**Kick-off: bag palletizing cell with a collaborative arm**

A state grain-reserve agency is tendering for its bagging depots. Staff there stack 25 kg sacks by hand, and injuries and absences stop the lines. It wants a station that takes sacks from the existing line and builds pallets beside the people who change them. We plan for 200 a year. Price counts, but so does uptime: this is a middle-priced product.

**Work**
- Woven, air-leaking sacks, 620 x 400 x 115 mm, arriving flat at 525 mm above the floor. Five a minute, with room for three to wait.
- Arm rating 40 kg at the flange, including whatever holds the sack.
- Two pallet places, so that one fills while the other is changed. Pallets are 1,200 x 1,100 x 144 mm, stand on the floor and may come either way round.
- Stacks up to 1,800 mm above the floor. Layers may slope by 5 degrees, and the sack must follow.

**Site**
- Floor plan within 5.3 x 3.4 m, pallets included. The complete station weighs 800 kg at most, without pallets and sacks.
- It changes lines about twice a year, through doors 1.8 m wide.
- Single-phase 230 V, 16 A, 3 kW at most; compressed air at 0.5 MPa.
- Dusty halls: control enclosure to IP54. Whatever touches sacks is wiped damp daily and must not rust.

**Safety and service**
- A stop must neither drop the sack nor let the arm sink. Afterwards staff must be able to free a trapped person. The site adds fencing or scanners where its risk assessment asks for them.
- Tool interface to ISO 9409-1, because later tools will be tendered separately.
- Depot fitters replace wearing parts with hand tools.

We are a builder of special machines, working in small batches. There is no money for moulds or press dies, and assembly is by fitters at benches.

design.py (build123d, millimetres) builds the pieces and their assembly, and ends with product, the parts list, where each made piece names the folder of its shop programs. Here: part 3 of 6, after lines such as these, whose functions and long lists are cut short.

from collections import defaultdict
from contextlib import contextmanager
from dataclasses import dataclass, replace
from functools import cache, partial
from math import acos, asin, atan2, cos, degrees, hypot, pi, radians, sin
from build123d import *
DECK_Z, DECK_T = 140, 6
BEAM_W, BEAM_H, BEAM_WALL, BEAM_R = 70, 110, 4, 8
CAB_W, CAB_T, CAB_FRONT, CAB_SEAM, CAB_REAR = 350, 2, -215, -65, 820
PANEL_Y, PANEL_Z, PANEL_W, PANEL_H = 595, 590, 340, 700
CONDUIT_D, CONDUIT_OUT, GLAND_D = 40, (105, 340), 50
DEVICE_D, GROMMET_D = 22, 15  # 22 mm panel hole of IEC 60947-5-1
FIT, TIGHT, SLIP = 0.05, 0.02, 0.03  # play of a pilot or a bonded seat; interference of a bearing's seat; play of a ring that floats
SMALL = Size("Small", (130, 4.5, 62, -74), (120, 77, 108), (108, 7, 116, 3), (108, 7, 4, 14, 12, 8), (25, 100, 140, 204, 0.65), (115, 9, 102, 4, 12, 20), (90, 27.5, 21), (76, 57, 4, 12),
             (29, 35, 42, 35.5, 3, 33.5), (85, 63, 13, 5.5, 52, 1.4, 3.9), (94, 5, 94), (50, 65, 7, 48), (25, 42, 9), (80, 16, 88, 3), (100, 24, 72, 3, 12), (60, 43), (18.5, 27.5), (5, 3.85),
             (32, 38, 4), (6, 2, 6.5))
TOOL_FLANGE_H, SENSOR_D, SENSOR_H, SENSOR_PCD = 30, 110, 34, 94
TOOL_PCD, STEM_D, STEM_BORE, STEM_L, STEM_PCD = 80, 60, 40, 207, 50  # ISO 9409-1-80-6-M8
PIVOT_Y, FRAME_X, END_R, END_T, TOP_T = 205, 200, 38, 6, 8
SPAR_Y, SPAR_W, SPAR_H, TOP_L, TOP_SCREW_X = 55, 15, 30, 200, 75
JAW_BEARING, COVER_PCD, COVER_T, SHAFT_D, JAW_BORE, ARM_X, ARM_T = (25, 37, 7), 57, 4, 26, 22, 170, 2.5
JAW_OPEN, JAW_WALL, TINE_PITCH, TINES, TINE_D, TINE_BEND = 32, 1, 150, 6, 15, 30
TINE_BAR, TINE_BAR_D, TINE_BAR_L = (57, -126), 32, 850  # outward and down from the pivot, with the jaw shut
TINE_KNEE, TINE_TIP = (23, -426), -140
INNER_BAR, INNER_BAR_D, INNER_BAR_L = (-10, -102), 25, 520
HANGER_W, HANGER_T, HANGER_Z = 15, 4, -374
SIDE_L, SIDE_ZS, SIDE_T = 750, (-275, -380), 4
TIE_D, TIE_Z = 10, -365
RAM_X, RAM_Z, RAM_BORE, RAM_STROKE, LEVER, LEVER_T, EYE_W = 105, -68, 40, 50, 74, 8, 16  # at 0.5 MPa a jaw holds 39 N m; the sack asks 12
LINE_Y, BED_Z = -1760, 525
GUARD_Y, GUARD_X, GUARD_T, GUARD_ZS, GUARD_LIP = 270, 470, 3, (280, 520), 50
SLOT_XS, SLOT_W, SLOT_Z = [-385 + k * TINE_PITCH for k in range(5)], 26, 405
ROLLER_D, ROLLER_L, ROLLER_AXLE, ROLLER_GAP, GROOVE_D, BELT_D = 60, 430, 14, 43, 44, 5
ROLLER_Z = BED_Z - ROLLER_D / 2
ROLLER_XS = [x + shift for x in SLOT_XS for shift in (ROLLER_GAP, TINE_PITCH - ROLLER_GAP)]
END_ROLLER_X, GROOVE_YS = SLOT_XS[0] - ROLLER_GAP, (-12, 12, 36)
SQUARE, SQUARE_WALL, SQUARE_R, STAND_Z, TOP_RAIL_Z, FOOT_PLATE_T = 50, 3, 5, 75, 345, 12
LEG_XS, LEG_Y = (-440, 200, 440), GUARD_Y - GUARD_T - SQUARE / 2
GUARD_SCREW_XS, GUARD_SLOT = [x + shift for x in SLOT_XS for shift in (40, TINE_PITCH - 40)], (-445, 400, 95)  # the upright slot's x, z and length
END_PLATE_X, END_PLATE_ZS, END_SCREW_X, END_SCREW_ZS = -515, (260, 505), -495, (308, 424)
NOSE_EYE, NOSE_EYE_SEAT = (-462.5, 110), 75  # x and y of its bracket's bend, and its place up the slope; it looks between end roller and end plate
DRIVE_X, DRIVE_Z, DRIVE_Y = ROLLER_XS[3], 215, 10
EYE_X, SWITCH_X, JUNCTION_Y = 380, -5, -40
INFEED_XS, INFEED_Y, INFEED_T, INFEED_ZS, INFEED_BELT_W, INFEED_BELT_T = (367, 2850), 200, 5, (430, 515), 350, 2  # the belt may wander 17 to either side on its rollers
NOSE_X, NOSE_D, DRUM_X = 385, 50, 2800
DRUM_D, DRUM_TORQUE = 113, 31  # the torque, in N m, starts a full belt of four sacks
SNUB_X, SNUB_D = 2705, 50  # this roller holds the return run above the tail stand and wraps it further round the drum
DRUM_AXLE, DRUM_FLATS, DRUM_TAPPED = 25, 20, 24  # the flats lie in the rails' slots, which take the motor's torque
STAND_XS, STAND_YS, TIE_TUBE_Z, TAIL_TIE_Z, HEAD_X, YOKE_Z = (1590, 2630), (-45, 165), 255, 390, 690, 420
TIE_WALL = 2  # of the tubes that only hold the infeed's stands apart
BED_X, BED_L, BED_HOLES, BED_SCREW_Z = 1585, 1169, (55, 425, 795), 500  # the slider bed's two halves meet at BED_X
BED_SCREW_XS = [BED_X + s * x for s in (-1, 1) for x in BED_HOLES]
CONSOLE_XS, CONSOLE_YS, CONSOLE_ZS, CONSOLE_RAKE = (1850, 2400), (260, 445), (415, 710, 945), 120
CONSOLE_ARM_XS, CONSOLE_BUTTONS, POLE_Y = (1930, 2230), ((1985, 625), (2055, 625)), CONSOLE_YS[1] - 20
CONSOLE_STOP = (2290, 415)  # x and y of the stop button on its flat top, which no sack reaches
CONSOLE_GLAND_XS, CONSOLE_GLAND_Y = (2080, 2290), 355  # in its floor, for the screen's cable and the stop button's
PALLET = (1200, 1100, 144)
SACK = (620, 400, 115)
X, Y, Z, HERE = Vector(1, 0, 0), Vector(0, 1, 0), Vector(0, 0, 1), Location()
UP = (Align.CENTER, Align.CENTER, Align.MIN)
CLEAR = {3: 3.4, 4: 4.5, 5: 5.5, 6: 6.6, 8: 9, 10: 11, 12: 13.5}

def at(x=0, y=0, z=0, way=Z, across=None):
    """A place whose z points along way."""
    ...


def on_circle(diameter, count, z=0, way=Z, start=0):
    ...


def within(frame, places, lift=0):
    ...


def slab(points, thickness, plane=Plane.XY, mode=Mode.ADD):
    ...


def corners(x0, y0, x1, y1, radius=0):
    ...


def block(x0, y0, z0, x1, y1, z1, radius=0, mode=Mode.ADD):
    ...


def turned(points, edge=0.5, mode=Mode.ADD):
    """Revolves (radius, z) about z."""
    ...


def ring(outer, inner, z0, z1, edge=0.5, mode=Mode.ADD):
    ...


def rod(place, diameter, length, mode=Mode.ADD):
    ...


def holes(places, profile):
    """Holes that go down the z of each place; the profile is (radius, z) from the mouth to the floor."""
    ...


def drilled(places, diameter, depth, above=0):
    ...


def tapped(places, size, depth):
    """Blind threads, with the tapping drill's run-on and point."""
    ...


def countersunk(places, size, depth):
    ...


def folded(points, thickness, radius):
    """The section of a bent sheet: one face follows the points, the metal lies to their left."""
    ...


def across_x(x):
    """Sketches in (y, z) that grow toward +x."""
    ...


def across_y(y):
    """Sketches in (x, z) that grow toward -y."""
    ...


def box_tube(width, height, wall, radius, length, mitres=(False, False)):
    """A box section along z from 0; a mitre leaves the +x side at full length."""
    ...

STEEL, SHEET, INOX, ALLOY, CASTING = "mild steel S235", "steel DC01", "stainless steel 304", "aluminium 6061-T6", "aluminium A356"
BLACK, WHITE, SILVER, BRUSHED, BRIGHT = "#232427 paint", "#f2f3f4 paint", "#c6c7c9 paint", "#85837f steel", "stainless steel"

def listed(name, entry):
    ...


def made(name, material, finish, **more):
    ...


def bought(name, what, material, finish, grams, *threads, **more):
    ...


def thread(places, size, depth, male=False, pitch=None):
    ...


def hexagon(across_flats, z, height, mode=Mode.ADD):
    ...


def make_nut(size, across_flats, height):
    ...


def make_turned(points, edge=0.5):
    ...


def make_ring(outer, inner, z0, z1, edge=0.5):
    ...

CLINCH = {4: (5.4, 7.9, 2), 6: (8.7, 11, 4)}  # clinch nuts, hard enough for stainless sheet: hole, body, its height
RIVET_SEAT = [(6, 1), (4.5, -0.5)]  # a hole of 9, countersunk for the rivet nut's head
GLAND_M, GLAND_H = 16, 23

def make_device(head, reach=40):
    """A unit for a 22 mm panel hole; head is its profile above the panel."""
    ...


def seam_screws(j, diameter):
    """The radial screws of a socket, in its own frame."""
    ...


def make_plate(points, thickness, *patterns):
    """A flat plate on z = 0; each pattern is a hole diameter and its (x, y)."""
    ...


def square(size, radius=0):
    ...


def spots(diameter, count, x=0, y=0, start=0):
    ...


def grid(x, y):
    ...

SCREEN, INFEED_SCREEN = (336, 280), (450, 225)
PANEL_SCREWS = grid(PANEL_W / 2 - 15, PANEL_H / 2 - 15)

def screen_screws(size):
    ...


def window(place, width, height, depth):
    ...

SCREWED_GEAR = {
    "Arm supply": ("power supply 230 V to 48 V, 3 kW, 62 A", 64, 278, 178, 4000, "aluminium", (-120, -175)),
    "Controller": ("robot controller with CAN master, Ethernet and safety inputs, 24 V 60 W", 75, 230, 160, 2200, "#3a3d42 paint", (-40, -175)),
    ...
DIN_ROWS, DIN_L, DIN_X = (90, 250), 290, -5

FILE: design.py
CLIPPED_GEAR = {
    "Breaker": ("circuit breaker, two poles, C16, 230 V", 36, 85, 70, 230, "#e4e4e0 plastic", [(-130, 1)]),
    "Control supply": ("power supply 230 V to 24 V, 240 W, 10 A", 60, 125, 115, 950, "aluminium", [(-78, 1)]),
    "Contactor": ("DC contactor 48 V 80 A, coil 24 V", 45, 80, 90, 380, "#55585c plastic", [(-21, 1), (26, 1)]),
    "Arm breaker": ("circuit breaker, one pole, B40, 60 V DC", 18, 85, 70, 120, "#e4e4e0 plastic", [(108, 1)]),
    "Safety relay": ("safety relay, two channels, four safe outputs, 24 V", 23, 100, 115, 200, "#f0c814 plastic", [(62, 1)]),
    "Safety expander": ("contact expansion for a safety relay, four safe paths of two contacts each, 60 V DC 4 A", 23, 100, 115, 190, "#f0c814 plastic", [(86, 1)]),
    "Brake breaker": ("circuit breaker, one pole, C4, 60 V DC", 18, 85, 70, 120, "#e4e4e0 plastic", [(127, 1)]),
    "Input and output module": ("digital module, 16 inputs, 16 outputs, 24 V", 90, 90, 65, 260, "#3a3d42 plastic", [(-100, 0)]),
    "Terminal row": ("row of 12 two-tier terminal blocks 4 mm2 with earth terminal, 230 V 32 A", 75, 55, 45, 240, "#8d9094 plastic", [(-14, 0)]),
    "Conveyor breaker": ("circuit breaker, one pole and neutral, C6, 230 V", 18, 85, 70, 120, "#e4e4e0 plastic", [(36, 0)]),
    "Inverter": ("frequency inverter, 230 V to three phases, 400 W, with motor protection, ramps and safe torque off", 45, 128, 110, 600, "#3a3d42 plastic", [(70, 0), (118, 0)]),
}
DIN_SCREW_XS = [s * (DIN_L / 2 - 8) for s in (-1, 1)]


def gear_screws(height):
    return [(0, s * (height / 2 + 8)) for s in (-1, 1)]


def make_gear(width, height, depth, clipped):
    with BuildPart() as gear:
        block(-width / 2, -height / 2, 3 * clipped, width / 2, height / 2, depth, 2)
        block(4 - width / 2, 2 - height / 2, depth - 14, width / 2 - 4, 12 - height / 2, depth, mode=Mode.SUBTRACT)  # the terminals' step
        if clipped:
            half = [(17.6, 3), (17, 5.5), (17, 6.5), (17.5, 6.5), (17.5, 7.5)]  # barbs for the 35 mm rail of EN 60715
            slab(half + [(-y, z) for y, z in half[::-1]], width, across_x(-width / 2), Mode.SUBTRACT)
        else:
            block(-12, -height / 2 - 16, 0, 12, height / 2 + 16, 2)
            drilled([at(x, y, 2) for x, y in gear_screws(height)], CLEAR[4], 2)
    return gear.part


@bought("Long DIN rail", f"top-hat rail 35 x 7.5, {DIN_L} long", "steel", "zinc steel", 97)
def make_din_rail():
    section = [(-17.5, 7.5), (-12.5, 7.5), (-12.5, 1), (12.5, 1), (12.5, 7.5), (17.5, 7.5), (17.5, 6.5), (13.5, 6.5), (13.5, 0), (-13.5, 0), (-13.5, 6.5), (-17.5, 6.5)]
    with BuildPart() as rail:
        slab(section, DIN_L, across_x(-DIN_L / 2))
        drilled([at(x, 0, 1) for x in DIN_SCREW_XS], CLEAR[4], 1)
    return rail.part


for name, (what, width, height, depth, grams, finish, _) in (SCREWED_GEAR | CLIPPED_GEAR).items():
    bought(name, what, "steel" if name in SCREWED_GEAR else "PC V0", finish, grams)(partial(make_gear, width, height, depth, name in CLIPPED_GEAR))
PANEL_THREADS = [(g[6][0] + x, g[6][1] + y) for g in SCREWED_GEAR.values() for x, y in gear_screws(g[2])] + [(DIN_X + x, y) for y in DIN_ROWS for x in DIN_SCREW_XS]
made("Backplate", "galvanised steel DX51D", "zinc steel")(partial(make_plate, corners(-PANEL_W / 2, -PANEL_H / 2, PANEL_W / 2, PANEL_H / 2, 6), 2.5, (CLEAR[5], PANEL_SCREWS), (CLINCH[4][0], PANEL_THREADS)))

def make_grommet(hole, wall, bore):
    """z = 0 is the face from which it is pushed in. The thin skin that closes round the cable isn't drawn"""
    inner, outer = bore / 2, hole / 2
    return make_turned([(inner, -wall - 3), (outer, -wall - 3), (1.07 * outer, -wall - 1), (1.07 * outer, -wall), (outer, -wall), (outer, 0), (1.25 * outer, 0), (1.15 * outer, 0.3 * outer), (inner, 0.4 * outer)], 0)


for name, hole, wall, bore in (("Panel grommet", GROMMET_D, CAB_T, 9), ("Beam grommet", GROMMET_D, BEAM_WALL, 6), ("Deck grommet", 25, DECK_T, 12)):
    bought(name, f"membrane grommet for a hole of {hole} in a wall of {wall}, bore {bore}", "rubber EPDM", "black rubber", hole**2 // 90)(partial(make_grommet, hole, wall, bore))
GLAND_R = CONDUIT_D / 2 + 1.5
bought("Conduit gland", "sliding guide bush M50 x 1.5 for conduit NW36, rounded, with wiper", "PA6", "black plastic", 35, thread([at()], GLAND_D, 14, True, 1.5))(
    partial(make_turned, [(GLAND_R, -14, 2), (GLAND_D / 2, -14), (GLAND_D / 2, 0), (32, 0), (32, 10, 3), (GLAND_R, 10, 6)], 0))
bought("Gland nut", "lock nut M50 x 1.5", "PA6", "black plastic", 12, thread([at(z=8)], GLAND_D, 8, pitch=1.5))(partial(make_nut, GLAND_D, 60, 8))


# ======================================== Gripper ========================================

SENSOR_SCREWS = on_circle(SENSOR_PCD, 4, start=15)
TOOL_SCREWS, TOOL_DOWEL = on_circle(TOOL_PCD, 6), Rot(0, 0, 150) * at(TOOL_PCD / 2)
TOP_Z, JAW_SEAT = END_R + TOP_T, round(JAW_BEARING[1] - TIGHT, 2)
SPAR_Z = END_R - SPAR_H / 2
SPAR_DZS = (-9, 5)
SPAR_SCREWS = [(s * SPAR_Y, SPAR_Z + dz) for s in (-1, 1) for dz in SPAR_DZS]
POST_X, POST_SCREW_XS = RAM_X + EYE_W / 2, (7, 23)
VALVE_X, VALVE_SCREWS = -72, [(-55, 47), (-92, -47)]
TINE_XS = [(k - (TINES - 1) / 2) * TINE_PITCH for k in range(TINES)]
SHANK = (Vector(0, *TINE_KNEE) - Vector(0, *TINE_BAR)).normalized()
HANGER_XS, HANGER_Y = TINE_XS[1:-1], INNER_BAR[0] + INNER_BAR_D / 2
SIDE_SCREW_ZS = (SIDE_ZS[0] - 22, SIDE_ZS[1] + 28)
STEM_SCREWS = on_circle(STEM_PCD, 6, start=30)


def lever_pin(opening):
    """Where the lever's pin of the +y jaw lies."""
    angle = radians(opening)
    return Vector(RAM_X, PIVOT_Y + LEVER * sin(angle), -LEVER * cos(angle))


RAM_PIVOT = Vector(RAM_X, -SPAR_Y, RAM_Z)
RAM_SHUT = (lever_pin(0) - RAM_PIVOT).length
RAM_OUT = (lever_pin(JAW_OPEN) - RAM_PIVOT).length - RAM_SHUT


@made("Tool flange", ALLOY, "aluminium")
def make_tool_flange():
    """z = 0 is its socket's mouth."""
    j = SMALL
    outer, socket = j.port[0] / 2, j.flange[0] / 2
    with BuildPart() as flange:
        turned([(socket, 0), (outer, 0), (outer, 17), (SENSOR_D / 2, 24), (SENSOR_D / 2, TOOL_FLANGE_H), (34, TOOL_FLANGE_H), (34, j.grip), (socket, j.grip)])
        countersunk(seam_screws(j, j.port[0]), j.flange[2], outer - socket + 1)
        tapped(within(Pos(0, 0, TOOL_FLANGE_H), SENSOR_SCREWS), 6, 12)
    return flange.part


@bought("Force sensor", "six-axis force and torque sensor 110, 2000 N, 250 N m, 18 to 60 V, CAN, ISO 9409-1-80-6-M8", "aluminium", "aluminium", 750, thread(within(Pos(0, 0, SENSOR_H), TOOL_SCREWS), 8, 14))
def make_force_sensor():
    outer = SENSOR_D / 2
    with BuildPart() as sensor:
        turned([(0, -3), (33.95, -3), (33.95, 0), (outer, 0), (outer, SENSOR_H), (25, SENSOR_H), (25, SENSOR_H - 6), (0, SENSOR_H - 6)])
        for z in (3, 9):
            ring(SENSOR_D + 2, SENSOR_D - 2, z, z + 2, 0, Mode.SUBTRACT)
        holes(within(Pos(0, 0, SENSOR_H), SENSOR_SCREWS), [(5.5, 0), (5.5, 10 - SENSOR_H), (CLEAR[6] / 2, 10 - SENSOR_H), (CLEAR[6] / 2, -SENSOR_H)])
        drilled(within(Pos(0, 0, SENSOR_H), [*TOOL_SCREWS, TOOL_DOWEL]), 8, 14)
    return sensor.part


@made("Stem", ALLOY, "aluminium")
def make_stem():
    """z runs from the sensor's face to the gripper. Its cone is slim, so that drill and key reach the flange's screws"""
    pilot, outer = 25 - FIT / 2, STEM_D / 2
    with BuildPart() as stem:
        turned([(STEM_BORE / 2, -5), (pilot, -5), (pilot, 0), (50, 0), (50, 12), (outer + 2, 12), (outer, 60), (outer, STEM_L), (STEM_BORE / 2, STEM_L)])
        drilled([place * Rot(180, 0, 0) for place in TOOL_SCREWS], CLEAR[8], 12)
        drilled([TOOL_DOWEL * Rot(180, 0, 0)], 8.1, 12)
        tapped(within(Pos(0, 0, STEM_L), STEM_SCREWS), 6, 14)
    return stem.part


listed("Dowel", {"bought": "ISO2338 8x24"})(partial(make_ring, 8, 0, 0, 24))
made("Top plate", ALLOY, "aluminium")(partial(make_plate, corners(-TOP_L / 2, -SPAR_Y - 9, TOP_L / 2, SPAR_Y + 9, 6), TOP_T,
                                              (34, [(0, 0)]), (CLEAR[6], spots(STEM_PCD, 6, start=30)), (CLEAR[6], grid(TOP_SCREW_X, SPAR_Y)), (4, VALVE_SCREWS)))


@made("Spar", ALLOY, "aluminium")
def make_spar():
    with BuildPart() as spar:
        Box(2 * FRAME_X, SPAR_W, SPAR_H)
        tapped([at(s * FRAME_X, 0, dz, X * s) for s in (-1, 1) for dz in SPAR_DZS], 6, 15)
        tapped([at(s * TOP_SCREW_X, 0, SPAR_H / 2) for s in (-1, 1)], 6, 14)
        drilled([at(POST_X + x, 0, SPAR_H / 2) for x in POST_SCREW_XS], CLEAR[6], SPAR_H)
    return spar.part


@made("Frame plate", ALLOY, "#bdbab3 aluminium")
def make_frame_plate():
    with BuildPart() as plate:
        with BuildSketch():
            SlotCenterToCenter(2 * PIVOT_Y, 2 * END_R)
        extrude(amount=END_T)
        drilled([at(s * PIVOT_Y, 0, END_T) for s in (-1, 1)], JAW_SEAT, END_T)
        drilled([at(x, y, END_T) for x, y in SPAR_SCREWS], CLEAR[6], END_T)
        drilled([at(x, y, END_T) for s in (-1, 1) for x, y in spots(COVER_PCD, 4, s * PIVOT_Y, 0, 45)], 4, END_T)
    return plate.part


@made("Bearing cover", ALLOY, "aluminium")
def make_bearing_cover():
    with BuildPart() as cover:
        seat, proud = (JAW_BEARING[1] + FIT) / 2, JAW_BEARING[2] - END_T
        turned([(seat, 0), (34, 0), (34, COVER_T), (22, COVER_T), (20, 12), (13, 12), (13, 3), (17, 3), (17, proud), (seat, proud)], 0.3)
        drilled(on_circle(COVER_PCD, 4, COVER_T, start=45), CLEAR[4], COVER_T)
    return cover.part


bought("Jaw bearing outer ring", "BEARING 6805", "bearing steel", "bright steel", 13)(partial(make_ring, JAW_BEARING[1], 28.9, 0, JAW_BEARING[2], 0.3))
bought("Jaw bearing inner ring", "BEARING 6805", "bearing steel", "bright steel", 9)(partial(make_ring, 28.8, JAW_BEARING[0], 0, JAW_BEARING[2], 0.3))


@made("Jaw shaft", INOX, BRIGHT)
def make_jaw_shaft():
    end, journal = FRAME_X + END_T + 10, (JAW_BEARING[0] + TIGHT / 2) / 2
    with BuildPart() as shaft:
        turned([(JAW_BORE / 2, -end), (journal, -end), (journal, -FRAME_X), (SHAFT_D / 2, -FRAME_X), (SHAFT_D / 2, FRAME_X), (journal, FRAME_X), (journal, end), (JAW_BORE / 2, end)])
    return shaft.part


@made("Swing arm", INOX, BRUSHED)
def make_swing_arm():
    with BuildPart() as arm:
        with BuildSketch():
            Polygon((0, 0), INNER_BAR, TINE_BAR, align=None)
            offset(amount=22)
        extrude(amount=ARM_T)
        for centre, diameter in (((0, 0), SHAFT_D + 0.4), (TINE_BAR, TINE_BAR_D + 0.4), (INNER_BAR, INNER_BAR_D + 0.4), ((26, -66), 24)):
            drilled([at(*centre, ARM_T)], diameter, ARM_T)
        drilled([at(0, -LEVER, ARM_T)], 17, ARM_T)  # lets a key reach the lever's pin
    return arm.part


@bought("Shaft collar", f"clamp collar {SHAFT_D} x 48 x 15, one piece", "aluminium", "aluminium", 45)
def make_shaft_collar():
    with BuildPart() as collar:
        ring(48, SHAFT_D, 0, 15, 1)
        block(0, -0.8, 0, 25, 0.8, 15, mode=Mode.SUBTRACT)
        drilled([at(18, 24, 7.5, Y)], 9, 17)
    return collar.part


@made("Lever", INOX, BRUSHED)
def make_lever():
    with BuildPart() as lever:
        with BuildSketch():
            SlotCenterPoint((0, -LEVER / 2), (0, -LEVER), 25)
            Circle(21)
        extrude(amount=LEVER_T)
        drilled([at(z=LEVER_T)], SHAFT_D + 0.4, LEVER_T)
        drilled([at(0, -LEVER, LEVER_T)], 8, LEVER_T)
    return lever.part


@made("Tine bar", INOX, "#6f6b66 steel")
def make_tine_bar():
    with BuildPart() as bar:
        ring(TINE_BAR_D, TINE_BAR_D - 2 * JAW_WALL, -TINE_BAR_L / 2, TINE_BAR_L / 2, 0)
        drilled([at(TINE_BAR_D / 2, 0, x, X) for x in TINE_XS], TINE_D, 6)  # snug, so that the bar sets the tines for welding
    return bar.part


made("Inner bar", INOX, "#6f6b66 steel")(partial(make_ring, INNER_BAR_D, INNER_BAR_D - 2 * JAW_WALL, -INNER_BAR_L / 2, INNER_BAR_L / 2, 0))
TIE_X = TINE_XS[-1] + TINE_D / 2
made("Tie tube", INOX, BRIGHT)(partial(make_ring, TIE_D, TIE_D - 2 * JAW_WALL, -TIE_X, TIE_X, 0))


@made("Tine", INOX, "polished stainless steel")
def make_tine():
    with BuildPart() as tine:
        with BuildLine(Plane.YZ) as path:
            FilletPolyline(TINE_BAR, TINE_KNEE, (TINE_TIP, TINE_KNEE[1]), radius=TINE_BEND)
        with BuildSketch(Plane((0, *TINE_BAR), z_dir=SHANK)):
            Circle(TINE_D / 2)
            Circle(TINE_D / 2 - JAW_WALL, mode=Mode.SUBTRACT)
        sweep(path=path.wire())
    return tine.part


def make_tube_plug(diameter):
    """Its ribs, which stand 0.4 proud of the tube's bore, are drawn as a plain shank"""
    bore = diameter / 2 - JAW_WALL + 2 * TIGHT
    return make_turned([(0, -10), (bore, -10), (bore, 0), (diameter / 2, 0), (diameter / 2, 7, min(5, diameter / 3)), (0, 7)])


for name, diameter in (("Tine tip", TINE_D), ("Tine bar plug", TINE_BAR_D), ("Inner bar plug", INNER_BAR_D), ("Tie tube plug", TIE_D)):
    bought(name, f"domed tube plug {diameter} x {JAW_WALL}, ribbed", "HDPE", "#8c8a86 plastic", diameter / 5)(partial(make_tube_plug, diameter))


@made("Hanger", INOX, BRUSHED)
def make_hanger():
    """It carries the side plate, and its toe props a tine."""
    toe = TINE_BAR[0] + (SHANK.Y * (HANGER_Z - TINE_BAR[1]) + TINE_D / 2) / SHANK.Z
    with BuildPart() as hanger:
        slab(folded([(HANGER_Y, INNER_BAR[1] + 10), (HANGER_Y, HANGER_Z), (toe, HANGER_Z)], HANGER_T, HANGER_T), HANGER_W, across_x(-HANGER_W / 2))
        drilled([at(0, HANGER_Y, z, -Y) for z in SIDE_SCREW_ZS], 4, HANGER_T)
    return hanger.part


@made("Side plate", "acetal (POM)", "#d9d2c3 plastic")
def make_side_plate():
    with BuildPart() as plate:
        slab(corners(-SIDE_L / 2, SIDE_ZS[1], SIDE_L / 2, SIDE_ZS[0], 15), SIDE_T)
        countersunk([at(x, z, SIDE_T) for x in HANGER_XS for z in SIDE_SCREW_ZS], 4, SIDE_T)
    return plate.part


@made("Cylinder post", ALLOY, "aluminium")
def make_cylinder_post():
    """x = 0 is the face toward the cylinder's eye."""
    with BuildPart() as post:
        block(0, -SPAR_W / 2, RAM_Z - 14, SPAR_H, SPAR_W / 2, END_R - SPAR_H)
        tapped([at(x, 0, END_R - SPAR_H) for x in POST_SCREW_XS], 6, 12)
        tapped([at(0, 0, RAM_Z, -X)], 8, 15)
    return post.part


RAM_NAME = f"round air cylinder {RAM_BORE} x {RAM_STROKE}, double acting, cushioned, with rear eye, rod eye, throttles and reed switches, 754 N at 0.6 MPa"
PISTON_Z, PISTON_L, PORT_R = 65, 20, 40
RAM_HEAD = PISTON_Z + PISTON_L + RAM_STROKE
PORT_ZS = (34, RAM_HEAD + 24)


@bought("Cylinder", RAM_NAME, "aluminium", "#a9a7a2 steel", 480)
def make_cylinder():
    """z runs from the rear eye's pin, which lies along x."""
    bore, head = RAM_BORE / 2, RAM_HEAD
    with BuildPart() as cylinder:
        turned([(0, 18), (bore + 4, 18), (bore + 4, 50), (bore + 2, 50), (bore + 2, head + 8), (bore + 4, head + 8), (bore + 4, head + 40), (15, head + 40), (15, head + 58),
                (8.05, head + 58), (8.05, head), (bore, head), (bore, PISTON_Z), (0, PISTON_Z)])
        block(0.1 - EYE_W / 2, -11, -11, EYE_W / 2 - 0.1, 11, 19)
        drilled([at(EYE_W / 2, 0, 0, X)], 10.05, EYE_W)
        for z in PORT_ZS:
            rod(at(-bore - 2, 0, z, -X), 14, PORT_R - bore - 2)  # throttles with push-in ports
    return cylinder.part


@bought("Piston rod", RAM_NAME, "stainless steel", "chrome", 280)
def make_piston_rod():
    piston_r = (RAM_BORE - 0.1) / 2
    with BuildPart() as piston:
        turned([(0, PISTON_Z), (piston_r, PISTON_Z), (piston_r, PISTON_Z + PISTON_L), (8, PISTON_Z + PISTON_L), (8, RAM_SHUT - 45), (7.5, RAM_SHUT - 45), (7.5, RAM_SHUT - 10), (0, RAM_SHUT - 10)], 0)
        rod(at(0.1 - EYE_W / 2, 0, RAM_SHUT, X), 26, EYE_W - 0.2)
        drilled([at(EYE_W / 2, 0, RAM_SHUT, X)], 10.05, EYE_W)
    return piston.part


@bought("Shoulder screw", "shoulder screw ISO 7379, 10 x 16, M8", "alloy steel", "blackened steel", 24, thread([at(z=-EYE_W)], 8, 13, True))
def make_shoulder_screw():
    with BuildPart() as screw:
        turned([(0, -EYE_W - 13), (4, -EYE_W - 13), (4, -EYE_W), (5, -EYE_W), (5, 0), (8, 0), (8, 7), (0, 7)], 0)
        hexagon(5, 3, 4, Mode.SUBTRACT)
    return screw.part


@bought("Valve", "5/3 double solenoid valve G1/4, spring-centred, centre exhausted, with pilot check valves, 24 V 2 W", "aluminium", "aluminium", 380)
def make_valve():
    with BuildPart() as valve:
        block(VALVE_X - 32, -40, 0, VALVE_X + 32, 40, 70, 3)
        block(VALVE_X, -18, 70, VALVE_X + 30, 18, 106, 2)
        for x, y in VALVE_SCREWS:
            block(x - 7, y - 8, 0, x + 7, y + 8, 3)
        drilled([at(x, y, 3) for x, y in VALVE_SCREWS], CLEAR[4], 3)
    return valve.part


END_SOCKET, END_OUTLET = Vector(STEM_D / 2 + 40, 0, 24), Vector(STEM_D / 2 + 18, 24, 24)


@bought("Conduit end", "conduit end fitting NW36 with side outlet and split clamp 60", "PA6", "black plastic", 90)
def make_conduit_end():
    with BuildPart() as end:
        ring(STEM_D + 18, STEM_D, -11, 11)
        block(STEM_D / 2 + 4, -12, -11, STEM_D / 2 + 26, 12, 10)
        rod(at(*END_SOCKET, -X), CONDUIT_D + 8, 36)
        drilled([at(*END_SOCKET, X)], CONDUIT_D + 2, 33)
        drilled([at(*END_OUTLET, Y)], 22, 12)
    return end.part


# ======================================== Pick conveyor ========================================

HALF = SQUARE / 2
LOW_RAIL_Z = STAND_Z + HALF
CROSS_RAIL_L = 2 * LEG_Y - SQUARE
SWITCH_SCREW_XS = [SWITCH_X + s * 105 for s in (-1, 1)]
JUNCTION_SCREW_YS = [JUNCTION_Y + s * 118 for s in (-1, 1)]
DRIVE_SCREW_YS, SHIELD_XS, SHIELD_Y = (-25, -60), (-300, -160), -205
MOTOR_SCREWS, COUPLING_X, COUPLING_Z = grid(33, 33), -215, 150


def make_square_tube(length, *threads, wall=SQUARE_WALL):
    """Along z from 0; each thread is a rivet nut M6, at (face, offset across it, z)."""
    with BuildPart() as tube:
        box_tube(SQUARE, SQUARE, wall, SQUARE_R, length)
        if threads:
            holes([at(*(face * HALF + Z.cross(face) * side + Z * z), face) for face, side, z in threads], [*RIVET_SEAT, (RIVET_SEAT[1][0], -wall)])
    return tube.part


LEG_L = TOP_RAIL_Z - HALF - STAND_Z
RAIL_START = LEG_XS[0] - HALF
for name, length, threads in (
    ("Leg", LEG_L, []),
    ("Rear leg", LEG_L, [(X, s * 9, TIE_TUBE_Z - STAND_Z) for s in (-1, 1)]),
    ("Top rail", LEG_XS[2] - LEG_XS[0] + SQUARE, [(X, 0, x - RAIL_START) for x in GUARD_SCREW_XS] + [(Y, 0, x - RAIL_START) for x in SWITCH_SCREW_XS]),
    ("Long rail", LEG_XS[1] - LEG_XS[0] - SQUARE, [(X, 0, x - LEG_XS[0] - HALF) for x in SHIELD_XS]),
    ("Short rail", LEG_XS[2] - LEG_XS[1] - SQUARE, []),
    ("Cross rail", CROSS_RAIL_L, []),
    ("End rail", CROSS_RAIL_L, [(X, 0, y + CROSS_RAIL_L / 2) for y in JUNCTION_SCREW_YS]),
    ("Motor rail", CROSS_RAIL_L, [(X, 0, y + CROSS_RAIL_L / 2) for y in DRIVE_SCREW_YS]),
    ("Infeed leg", YOKE_Z - STAND_Z, []),
    ("Head bar", 2 * (INFEED_Y + INFEED_T - 8), []),
    ("Console arm", CONSOLE_YS[1] - STAND_YS[1] - HALF, []),
):
    made(name, INOX, BRUSHED)(partial(make_square_tube, length, *threads))
for name, span in (("Head tie", STAND_XS[0] - HEAD_X), ("Tail tie", STAND_XS[1] - STAND_XS[0]), ("Leg tie", STAND_YS[1] - STAND_YS[0])):
    made(name, INOX, BRUSHED)(partial(make_square_tube, span - SQUARE, wall=TIE_WALL))
made("Foot plate", INOX, BRUSHED)(partial(make_plate, square(SQUARE, SQUARE_R), FOOT_PLATE_T, (12, [(0, 0)])))
made("Floor pan", INOX, "#5c5b58 steel")(partial(make_plate, corners(LEG_XS[0] + HALF, -CROSS_RAIL_L / 2, LEG_XS[2] - HALF, CROSS_RAIL_L / 2, 4), 1.5))
made("Bar end", INOX, BRUSHED)(partial(make_plate, square(SQUARE, SQUARE_R), 8, (8, [(0, 0)])))
EYE_SCREW_XS = (EYE_X - 35, EYE_X + 35)
EYE_SCREWS = [at(x, GUARD_Y - 38, GUARD_ZS[1]) for x in EYE_SCREW_XS]


def end_screws(side):
    return [at(END_SCREW_X, side * GUARD_Y, z, Y * side) for z in END_SCREW_ZS]


def make_guard(side):
    """The slotted wall that carries the rollers, on the side of that sign."""
    outer, low, top = side * GUARD_Y, *GUARD_ZS
    section = [(outer, STAND_Z + SQUARE), (outer, top), (outer - side * GUARD_LIP, top)]
    wall = across_y(GUARD_Y if side > 0 else GUARD_LIP - GUARD_Y)
    with BuildPart() as guard:
        slab(folded(section[::side], GUARD_T, GUARD_T), 2 * GUARD_X, across_x(-GUARD_X))
        slab([(-GUARD_X, 0), (LEG_XS[2] - 116, 0), (LEG_XS[2] - 116, low, 3), (-GUARD_X, low)], GUARD_LIP, wall, Mode.SUBTRACT)
        for x in SLOT_XS:
            slab([(x - SLOT_W / 2, top + 1), (x - SLOT_W / 2, SLOT_Z, 10), (x + SLOT_W / 2, SLOT_Z, 10), (x + SLOT_W / 2, top + 1)], GUARD_LIP, wall, Mode.SUBTRACT)
        drilled([at(x, outer, ROLLER_Z, Y * side) for x in (END_ROLLER_X, *ROLLER_XS)], CLEAR[8], GUARD_T)
        drilled([at(x, outer, TOP_RAIL_Z, Y * side) for x in GUARD_SCREW_XS], CLEAR[6], GUARD_T)
        sheet = across_y(GUARD_Y if side > 0 else GUARD_T - GUARD_Y)
        slab([(-GUARD_X, low), (-GUARD_X, END_SCREW_ZS[1] + 20), (END_SCREW_X - 13, END_SCREW_ZS[1] + 20, 6), (END_SCREW_X - 13, low, 6)], GUARD_T, sheet)  # the tongue that carries the end plate
        drilled(end_screws(side), CLINCH[6][0], GUARD_T)
        with BuildSketch(sheet), Locations(GUARD_SLOT[:2]):
            SlotCenterToCenter(GUARD_SLOT[2], 8, 90)
        extrude(amount=GUARD_T, mode=Mode.SUBTRACT)
        if side > 0:
            drilled(EYE_SCREWS, CLINCH[6][0], GUARD_T)
    return guard.part


made("Near guard", INOX, "#6d6c69 steel")(partial(make_guard, -1))
made("Far guard", INOX, "#6d6c69 steel")(partial(make_guard, 1))


@made("End plate", INOX, "#8e8b87 steel")
def make_end_plate():
    outer, (low, top), wing = GUARD_Y + 2, END_PLATE_ZS, -GUARD_X
    with BuildPart() as plate:
        slab(folded([(wing, outer), (END_PLATE_X, outer), (END_PLATE_X, -outer), (wing, -outer)], 2, 2), top - 10 - low, Plane.XY.offset(low))
        slab(folded([(END_PLATE_X + 48, top), (END_PLATE_X, top), (END_PLATE_X, low)], 2, 2), 2 * (outer - 8), across_y(outer - 8))
        drilled(within(HERE, end_screws(-1) + end_screws(1), 2), CLEAR[6], 2)
    return plate.part


def make_angle(width, foot, height, thickness, foot_holes, upright_holes=(), radius=0):
    """A bracket whose foot runs from y = 0 toward -y; the upright's back is y = 0. Holes are (diameter, x, y or z)."""
    with BuildPart() as angle:
        slab(folded([(-foot, 0), (0, 0), (0, height)], thickness, thickness), width, across_x(-width / 2))
        if radius:
            fillet(angle.edges().filter_by(Axis.Y).group_by(Axis.Z)[-1], radius)
        for diameter, x, y in foot_holes:
            drilled([at(x, y, thickness)], diameter, thickness)
        for diameter, x, z in upright_holes:
            drilled([at(x, 0, z, Y)], diameter, thickness)
    return angle.part


DRIVE_H, COVER_ZS, COVER_X, COVER_DEEP = DRIVE_Z - STAND_Z - SQUARE, (165, 300), 42, 42
COVER_SCREWS = [(s * (COVER_X + 12), z) for s in (-1, 1) for z in (COVER_ZS[0] + 25, COVER_ZS[1] - 25)]
made("Motor bracket", INOX, BRUSHED)(partial(make_angle, 2 * COVER_X + 42, 90, COVER_ZS[1] - STAND_Z - SQUARE, 4, [(CLEAR[6], 0, y - DRIVE_Y - 4) for y in DRIVE_SCREW_YS],
                                             [(36, 0, DRIVE_H)] + [(CLEAR[6], x, DRIVE_H + z) for x, z in MOTOR_SCREWS] + [(4, x, z - STAND_Z - SQUARE) for x, z in COVER_SCREWS], 8))


@made("Belt guard", INOX, BRUSHED)
def make_belt_guard():
    """It shuts in the pulley and its nip; y = 0 lies on the motor bracket."""
    (low, top), brim = COVER_ZS, COVER_X + 20
    with BuildPart() as guard:
        slab(folded([(-brim, 0), (-COVER_X, 0), (-COVER_X, COVER_DEEP), (COVER_X, COVER_DEEP), (COVER_X, 0), (brim, 0)], 1.5, 1.5), top - low, Plane.XY.offset(low))
        slab(folded([(COVER_DEEP, top), (COVER_DEEP, low - 4), (3, low - 4)], 1.5, 1.5), 2 * COVER_X - 10, across_x(5 - COVER_X))
        drilled([at(x, 1.5, z, Y) for x, z in COVER_SCREWS], CLEAR[4], 1.5)
    return guard.part


made("Drive shield", INOX, "#5c5b58 steel")(partial(make_angle, 210, 56, 185, 2, [(CLEAR[6], s * (SHIELD_XS[1] - SHIELD_XS[0]) / 2, -LEG_Y - SHIELD_Y) for s in (-1, 1)],
                                                    [(DEVICE_D + 0.5, COUPLING_X - sum(SHIELD_XS) / 2, COUPLING_Z - STAND_Z - SQUARE)]))
made("Eye bracket", INOX, "#4b4a47 steel")(partial(make_angle, 110, 48, 90, 3, [(CLEAR[6], x - EYE_X, -38) for x in EYE_SCREW_XS], [(DEVICE_D + 0.5, -25, 55)], 12))
bought("Photo-eye", "diffuse photoelectric sensor M22 with a laser spot and background suppression, 24 V, range 600", "PBT", "#4b4a47 plastic", 40, thread([at()], DEVICE_D, 14, True, 1.5))(partial(make_device, [(14, 0), (14, 3), (0, 3)], 22))
NOSE_BEND, NOSE_SLOPE = Vector(*NOSE_EYE, TOP_RAIL_Z + HALF), (Y + Z).normalized()  # tilted, the lens sheds dust
NOSE_EYE_PLACE = at(*(NOSE_BEND + NOSE_SLOPE * NOSE_EYE_SEAT), X.cross(NOSE_SLOPE)) * Pos(0, 0, 3)


@made("Nose eye bracket", INOX, BRUSHED)
def make_nose_eye_bracket():
    with BuildPart() as bracket:
        slab(folded([(p.Y, p.Z) for p in (NOSE_BEND - Y * 50, NOSE_BEND, NOSE_BEND + NOSE_SLOPE * (NOSE_EYE_SEAT + 20))], 3, 3), 40, across_x(NOSE_BEND.X - 20))
        drilled([NOSE_EYE_PLACE], DEVICE_D + 0.5, 3)
    return bracket.part


def make_axle(length):
    with BuildPart() as axle:
        ring(ROLLER_AXLE, 0, -length / 2, length / 2)
        drilled([at(z=length / 2), at(z=-length / 2, way=-Z)], 8, 16)
    return axle.part


def make_roller(diameter, length, grooves=(), axle=ROLLER_AXLE):
    """The shell with its bearings' ends."""
    outer, bore, end = diameter / 2, axle / 2 + FIT, length / 2
    with BuildPart() as roller:
        turned([(bore, -end), (outer, -end), (outer, end), (bore, end), (bore, end - 20), (GROOVE_D / 2 - 2, end - 20), (GROOVE_D / 2 - 2, 20 - end), (bore, 20 - end)], 1)
        for y in grooves:
            groove(y, outer)
    return roller.part


def groove(z, outer):
    half, floor = BELT_D / 2 + 0.5, GROOVE_D / 2
    turned([(outer + 1, z - half), (floor, z - half), (floor, z + half), (outer + 1, z + half)], 0, Mode.SUBTRACT)


def axle_threads(length, depth=16):
    return thread([at(z=length / 2), at(z=-length / 2, way=-Z)], 8, depth)


AXLE_L = 2 * (GUARD_Y - GUARD_T)
for name, what, finish, grooves in (("Roller", "conveyor roller 60 x 430 with PU sleeve and three belt grooves, tapped axle", "#e6d516 plastic", GROOVE_YS),
                                    ("End roller", "conveyor roller 60 x 430, stainless, tapped axle", "polished stainless steel", ())):
    bought(name, what, "steel", finish, 1100)(partial(make_roller, ROLLER_D, ROLLER_L, grooves))
    bought(f"{name} axle", what, "steel", "zinc steel", 640, axle_threads(AXLE_L))(partial(make_axle, AXLE_L))


def make_round_belt(span):
    with BuildPart() as belt:
        with BuildLine() as path:
            add(belt_line(span, GROOVE_D + BELT_D))
        with BuildSketch(Plane(path.wire() @ 0, z_dir=path.wire() % 0)):
            Circle(BELT_D / 2)
        sweep(path=path.wire())
    return belt.part


def belt_line(span, diameter):
    r = diameter / 2
    return Wire([Edge.make_line((0, -r), (span, -r)), Edge.make_three_point_arc((span, -r), (span + r, 0), (span, r)), Edge.make_line((span, r), (0, r)), Edge.make_three_point_arc((0, r), (-r, 0), (0, -r))])


for name, span in (("Short belt", TINE_PITCH - 2 * ROLLER_GAP), ("Long belt", 2 * ROLLER_GAP), ("Drive belt", ROLLER_Z - DRIVE_Z)):
    bought(name, f"hollow round belt PU {BELT_D} with push-in connector, {0.9 * (2 * span + pi * (GROOVE_D + BELT_D)):.0f} long before its 11% of stretch", "TPU", "#e6d516 plastic", span / 12)(partial(make_round_belt, span))
PULLEY, PULLEY_SCREW_Y = (56, 15 + FIT, DRIVE_Y + 6, GROOVE_YS[2] + 9), DRIVE_Y + 13  # diameter, bore, its two faces


@made("Pulley", ALLOY, "aluminium")
def make_pulley():
    """z is y of the conveyor."""
    with BuildPart() as pulley:
        ring(*PULLEY)
        groove(GROOVE_YS[2], PULLEY[0] / 2)
        drilled([at(PULLEY[0] / 2, 0, PULLEY_SCREW_Y, X)], 6, 22)
    return pulley.part


GEARMOTOR_NAME = "three-phase motor 80 with gearhead, 230 V 60 W, 9 to 1, 160 rpm, 3 N m"


@bought("Gearmotor", GEARMOTOR_NAME, "aluminium", "#4a4c50 paint", 3200, thread([at(x, y) for x, y in MOTOR_SCREWS], 6, 12))
def make_gearmotor():
    with BuildPart() as motor:
        block(-40, -40, -60, 40, 40, 0, 6)
        ring(78, 0, -190, -60, 2)
        ring(34, 0, 0, 3, 0)
        drilled([at(x, y) for x, y in MOTOR_SCREWS], 6, 12)
        drilled([at(z=3)], 15.1, 53)
    return motor.part


@bought("Gearmotor shaft", GEARMOTOR_NAME, "steel", "bright steel", 120)
def make_gearmotor_shaft():
    with BuildPart() as shaft:
        ring(15, 0, -49.9, 38)
        block(6.5, -8, 6, 8, 8, 38, mode=Mode.SUBTRACT)
    return shaft.part


SWITCH_NAME = "control station with start button and stop switch, 24 V, IP65"


@bought("Switch box", SWITCH_NAME, "stainless steel", "#7b7a77 steel", 900)
def make_switch_box():
    """It hangs from z = 0; its face is y = 0."""
    with BuildPart() as box:
        slab(corners(-95, -158, 95, 0, 4), 70, across_y(70))
        block(-114, 12, -2, 114, 36, 0)
        drilled([at(x - SWITCH_X, GUARD_Y - 4 - LEG_Y) for x in SWITCH_SCREW_XS], CLEAR[6], 2)
    return box.part


bought("Switch box button", SWITCH_NAME, "PC", "#2fc24d plastic", 20)(partial(make_turned, [(0, 0), (18, 0), (18, 12, 4), (0, 12)]))
bought("Switch box rocker", SWITCH_NAME, "PC", "#d8281f plastic", 20)(partial(make_plate, corners(-19, -24, 19, 24, 3), 9))


@bought("Junction box", "junction box 215 x 150 x 95 with terminals, stainless, IP65", "stainless steel", "#6d6c69 steel", 1300)
def make_junction_box():
    """Its back is z = 0; y = 0 is level with its ears."""
    with BuildPart() as box:
        block(-107, -38, 0, 107, 112, 95, 6)
        block(-128, -12, 0, 128, 12, 2)
        with BuildSketch(Plane.XY.offset(78)), Locations((0, 37)):  # the lid's seam
            Rectangle(230, 170)
            RectangleRounded(211, 147, 5, mode=Mode.SUBTRACT)
        extrude(amount=1.5, mode=Mode.SUBTRACT)
        drilled([at(y - JUNCTION_Y, 0, 2) for y in JUNCTION_SCREW_YS], CLEAR[6], 2)
    return box.part


# ======================================== Infeed ========================================

NOSE_Z, DRUM_Z = (BED_Z - INFEED_BELT_T - d / 2 for d in (NOSE_D, DRUM_D))
SNUB_Z = NOSE_Z - (NOSE_D + SNUB_D) / 2 - INFEED_BELT_T  # the return run lies level
INFEED_OUT = INFEED_Y + INFEED_T
YOKE_SCREWS, HEAD_SCREW_XS = [(x + s * 35, 460) for x in STAND_XS for s in (-1, 1)], (HEAD_X - 70, HEAD_X)
HEAD_ZS, HEAD_WINDOW_XS, HEAD_WINDOW_ZS = (TIE_TUBE_Z, 475), (550, 665), (355, INFEED_ZS[0])
RAIL_SCREWS = YOKE_SCREWS + [(x, HEAD_ZS[1]) for x in HEAD_SCREW_XS]
TAKE_UP, JACK_BLOCK, JACK_X, JACK_L = 10, 20, DRUM_X - 45, 60  # two jack screws stretch and track the belt
TENSION_BLOCK_H = DRUM_FLATS + 10  # it bridges the rail's slot

@made("Infeed rail", INOX, "#c4c5c6 steel")
def make_infeed_rail():
    with BuildPart() as rail:
        add(make_plate(corners(INFEED_XS[0], INFEED_ZS[0], INFEED_XS[1], INFEED_ZS[1], 8), INFEED_T, (CLEAR[8], [(NOSE_X, NOSE_Z), (SNUB_X, SNUB_Z), *RAIL_SCREWS]), (CLEAR[5], [(x, BED_SCREW_Z) for x in BED_SCREW_XS])))
        with BuildSketch():
            SlotCenterPoint((INFEED_XS[1], DRUM_Z), (DRUM_X - TAKE_UP - DRUM_FLATS / 2, DRUM_Z), DRUM_FLATS + 0.2)
        extrude(amount=INFEED_T, mode=Mode.SUBTRACT)
    return rail.part


@listed("Jack screw", {"bought": f"ISO4017 M8x{JACK_L}", "finish": BRIGHT})
def make_jack_screw():
    with BuildPart() as screw:
        turned([(0, -JACK_L), (3.4, -JACK_L), (4, 0.6 - JACK_L), (4, 0), (0, 0)], 0)
        hexagon(13, 0, 5.3)
    return screw.part


for name, height, hole in (("Tension block", TENSION_BLOCK_H, CLEAR[8]), ("Jack lug", JACK_BLOCK, 8)):
    made(name, INOX, BRUSHED)(partial(make_plate, corners(-JACK_BLOCK / 2, -height / 2, JACK_BLOCK / 2, height / 2), JACK_BLOCK, (hole, [(0, 0)])))


@made("Slider bed", INOX, BRIGHT)
def make_slider_bed():
    top = BED_Z - INFEED_BELT_T
    with BuildPart() as bed:
        slab(folded([(INFEED_Y, top - 38), (INFEED_Y, top), (-INFEED_Y, top), (-INFEED_Y, top - 38)], 2, 2), BED_L - 0.5, across_x(0.5))
        drilled([at(x, s * INFEED_Y, BED_SCREW_Z, Y * s) for x in BED_HOLES for s in (-1, 1)], CLEAR[5], 2)
    return bed.part


@made("Yoke", INOX, BRUSHED)
def make_yoke():
    outer = INFEED_OUT + 4
    with BuildPart() as yoke:
        slab(folded([(-outer, 478), (-outer, YOKE_Z), (outer, YOKE_Z), (outer, 478)], 4, 5), 110, across_x(-55))
        drilled([at(x - STAND_XS[0], s * outer, z, Y * s) for x, z in YOKE_SCREWS[:2] for s in (-1, 1)], CLEAR[8], 4)
    return yoke.part


def make_head_plate(side):
    """z = 0 lies midway between its rows of holes; on the near side its z points down."""
    start, half = LEG_XS[2] + HALF, (HEAD_ZS[1] - HEAD_ZS[0]) / 2
    with BuildPart() as plate:
        slab(folded([(start, LEG_Y + 20), (start, INFEED_OUT), (HEAD_X + 55, INFEED_OUT)], 3, 3), 2 * half + 50, Plane.XY.offset(-half - 25))
        fillet(plate.edges().filter_by(Axis.Y).group_by(Axis.X)[-1], 20)
        drilled([at(x, INFEED_OUT + 3, s * half, Y) for x in HEAD_SCREW_XS for s in (-1, 1)], CLEAR[8], 3)
        drilled([at(start + 3, LEG_Y + dy, s * half, X) for dy in (-9, 9) for s in (-1, 1)], CLEAR[6], 3)
        low, high = sorted(side * (z - sum(HEAD_ZS) / 2) for z in HEAD_WINDOW_ZS)
        slab(corners(HEAD_WINDOW_XS[0], low, HEAD_WINDOW_XS[1], high, 6), 3, across_y(INFEED_OUT + 3), Mode.SUBTRACT)
    return plate.part


made("Head plate", INOX, "#d2d3d4 steel")(partial(make_head_plate, -1))
made("Far head plate", INOX, "#d2d3d4 steel")(partial(make_head_plate, 1))


@bought("Infeed belt", f"conveyor belt {INFEED_BELT_W} x 5115 x {INFEED_BELT_T}, fabric with rubber cover, laced in place", "rubber NBR", "#86807c rubber", 4020)
def make_infeed_belt():
    """Round the nose roller, over the snub roller and round the drum."""
    a, b, c = Vector(NOSE_X, NOSE_Z), Vector(DRUM_X, DRUM_Z), Vector(SNUB_X, SNUB_Z)
    slope = degrees(atan2(DRUM_Z - SNUB_Z, DRUM_X - SNUB_X) - asin(((DRUM_D + SNUB_D) / 2 + INFEED_BELT_T) / (b - c).length))
    crest, off = (Y.rotate(Axis.Z, angle) for angle in (slope / 2, slope))

    def loop(grow):
        ra, rb, rc = NOSE_D / 2 + grow, DRUM_D / 2 + grow, SNUB_D / 2 + INFEED_BELT_T - grow
        return Face(Wire([Edge.make_line(a - Y * ra, c + Y * rc), Edge.make_three_point_arc(c + Y * rc, c + crest * rc, c + off * rc),
                          Edge.make_line(c + off * rc, b - off * rb), Edge.make_three_point_arc(b - off * rb, b + X * rb, b + Y * rb),
                          Edge.make_line(b + Y * rb, a + Y * ra), Edge.make_three_point_arc(a + Y * ra, a - X * ra, a - Y * ra)]))

    with BuildPart() as belt:
        extrude(across_y(INFEED_BELT_W / 2).location * (loop(INFEED_BELT_T) - loop(0)), INFEED_BELT_W, dir=-Y)
    return belt.part


SHELL_L, DRUM_AXLE_L = 2 * INFEED_Y - 16, 2 * INFEED_OUT - 1
NOSE_NAME = f"conveyor roller {NOSE_D} x {SHELL_L}, crowned, tapped axle"
SNUB_NAME = f"conveyor roller {SNUB_D} x {SHELL_L}, cylindrical, tapped axle"
DRUM_NAME = f"drum motor {DRUM_D} x {SHELL_L}, crowned, three phases, 230 V 300 W, 0.5 m/s, {DRUM_TORQUE} N m, tapped axle {DRUM_AXLE} with flats {DRUM_FLATS}, lead out of the axle's side"
bought("Nose roller", NOSE_NAME, "steel", "zinc steel", 900)(partial(make_roller, NOSE_D, SHELL_L))
bought("Nose roller axle", NOSE_NAME, "steel", "zinc steel", 480, axle_threads(2 * INFEED_Y))(partial(make_axle, 2 * INFEED_Y))
bought("Snub roller", SNUB_NAME, "steel", "zinc steel", 900)(partial(make_roller, SNUB_D, SHELL_L))
bought("Snub roller axle", SNUB_NAME, "steel", "zinc steel", 480, axle_threads(2 * INFEED_Y))(partial(make_axle, 2 * INFEED_Y))
bought("Drum motor", DRUM_NAME, "steel", "zinc steel", 10450)(partial(make_roller, DRUM_D, SHELL_L, axle=DRUM_AXLE))


@bought("Drum motor axle", DRUM_NAME, "steel", "zinc steel", 1550, axle_threads(DRUM_AXLE_L, DRUM_TAPPED))
def make_drum_axle():
    """The shoulders of its flats stand against the rails."""
    end = DRUM_AXLE_L / 2
    with BuildPart() as axle:
        ring(DRUM_AXLE, 0, -end, end)
        with Locations(*[(0, s * (DRUM_FLATS + DRUM_AXLE) / 2, t * (INFEED_Y + INFEED_T / 2)) for s, t in grid(1, 1)]):
            Box(DRUM_AXLE, DRUM_AXLE, INFEED_T, mode=Mode.SUBTRACT)
        drilled([at(z=end), at(z=-end, way=-Z)], 8, DRUM_TAPPED)
    return axle.part


CONSOLE_PROFILE = [(CONSOLE_YS[1], CONSOLE_ZS[2]), (CONSOLE_YS[0] + CONSOLE_RAKE, CONSOLE_ZS[2]), (CONSOLE_YS[0], CONSOLE_ZS[1]), (CONSOLE_YS[0], CONSOLE_ZS[0])]
CONSOLE_W = CONSOLE_XS[1] - CONSOLE_XS[0] - 4
CONSOLE_SCREEN = at(sum(CONSOLE_XS) / 2, CONSOLE_YS[0] + CONSOLE_RAKE / 2, (CONSOLE_ZS[1] + CONSOLE_ZS[2]) / 2, (0, CONSOLE_ZS[1] - CONSOLE_ZS[2], CONSOLE_RAKE))
POLE_SCREW_ZS, POLE_X, POLE_ZS = (720, 770), CONSOLE_XS[0] - 24, (700, 965)


@made("Console front", INOX, "#b4b4b4 steel")
def make_console_front():
    with BuildPart() as front:
        slab(folded(CONSOLE_PROFILE, 2, 6), CONSOLE_W, across_x(CONSOLE_XS[0] + 2))
        window(CONSOLE_SCREEN, INFEED_SCREEN[0] - 26, INFEED_SCREEN[1] - 30, 3)
        drilled(within(CONSOLE_SCREEN, screen_screws(INFEED_SCREEN)), CLINCH[4][0], 3)
        drilled([at(x, CONSOLE_YS[0], z, -Y) for x, z in CONSOLE_BUTTONS], DEVICE_D + 0.5, 2)
        drilled([at(*CONSOLE_STOP, CONSOLE_ZS[2])], DEVICE_D + 0.5, 2)
    return front.part


CONSOLE_SIDE = [CONSOLE_PROFILE[0], (*CONSOLE_PROFILE[1], 8), (*CONSOLE_PROFILE[2], 8), CONSOLE_PROFILE[3], (CONSOLE_YS[1], CONSOLE_ZS[0])]
made("Console pole side", INOX, "#b4b4b4 steel")(partial(make_plate, CONSOLE_SIDE, 2, (CLINCH[4][0], [(POLE_Y - 26, z) for z in POLE_SCREW_ZS]), (GROMMET_D, [(POLE_Y, POLE_ZS[0] - 25)])))
made("Console side", INOX, "#b4b4b4 steel")(partial(make_plate, CONSOLE_SIDE, 2))
made("Console back", INOX, "#b4b4b4 steel")(partial(make_plate, corners(0, CONSOLE_ZS[0], CONSOLE_W, CONSOLE_ZS[2] - 2), 2))
made("Console floor", INOX, "#b4b4b4 steel")(partial(make_plate, corners(CONSOLE_XS[0] + 2, CONSOLE_YS[0] + 2, CONSOLE_XS[1] - 2, CONSOLE_YS[1] - 2), 2,
                                                     (GLAND_M + 0.2, [(x, CONSOLE_GLAND_Y) for x in CONSOLE_GLAND_XS])))
LIGHT_NAME, LIGHT_D = "stack light 70 with four lamp modules, pole and wall bracket, 24 V 8 W", 70


@bought("Light pole", LIGHT_NAME, "aluminium", "aluminium", 260)
def make_light_pole():
    with BuildPart() as pole:
        ring(28, 10, *POLE_ZS, 0)
        block(8, -12, POLE_ZS[0], 24, 12, POLE_ZS[0] + 90)
        block(21, -36, POLE_ZS[0], 24, 12, POLE_ZS[0] + 90)
        drilled([at(21, -26, z, -X) for z in POLE_SCREW_ZS], CLEAR[4], 3)
    return pole.part


LIGHT_MODULES = (("Light base", "#e4e4e4 plastic", 100), ("Green lamp", "#17b56a plastic", 45), ("White lamp", "#c9f5dc plastic", 45), ("Amber lamp", "#d98a1c plastic", 35),
                 ("Red lamp", "#d13a26 plastic", 35), ("Light cap", "#e4e4e4 plastic", 60))
for name, finish, height in LIGHT_MODULES:
    bought(name, LIGHT_NAME, "PC", finish, height)(partial(make_ring, LIGHT_D, 0, 0, height, 1))

# ======================================== What the cell works on ========================================


@bought("Pallet", "wooden pallet 1200 x 1100", "pine", "#d7b57c paint", 22000, prop=True)
def make_pallet():
    (length, width, height), board, chock = PALLET, 22, 90
    with BuildPart() as pallet:
        with Locations((0, 0, height - board)):
            Box(width, length, board, align=UP)
        with GridLocations((width - chock) / 2, 0, 3, 1):
            Box(chock, length, board, align=UP)
        with GridLocations((width - chock) / 2, (length - chock) / 2, 3, 3):
            Box(chock, chock, height, align=UP)
    return pallet.part


@bought("Sack", "filled sack 25 kg", "PP", "#f3f4f8 plastic", 25000, prop=True)
def make_sack():
    length, width, height = SACK
    with BuildPart() as sack:
        for level, inset in ((0, 22), (0.15, 6), (0.45, 0), (0.75, 8), (0.93, 32), (1, 72)):
            with BuildSketch(Plane.XY.offset(level * height)):
                RectangleRounded(length - 2 * inset, width - 2 * inset, 32)
        loft()
    return sack.part


bought("Slip sheet", "slip sheet 1200 x 1100 x 2", "card", "#cdbba0 paint", 900, prop=True)(partial(make_plate, corners(-PALLET[1] / 2, -PALLET[0] / 2, PALLET[1] / 2, PALLET[0] / 2), 2))

# ======================================== Where each copy goes, and in which order ========================================

PLACES, BODIES, ORDER = defaultdict(list), defaultdict(list, frame=[]), []
JOINS, JOINTS, COUPLES, DRIVES, STOPS, LOOPS = [], [], [], [], [], []
EARTHS = {}
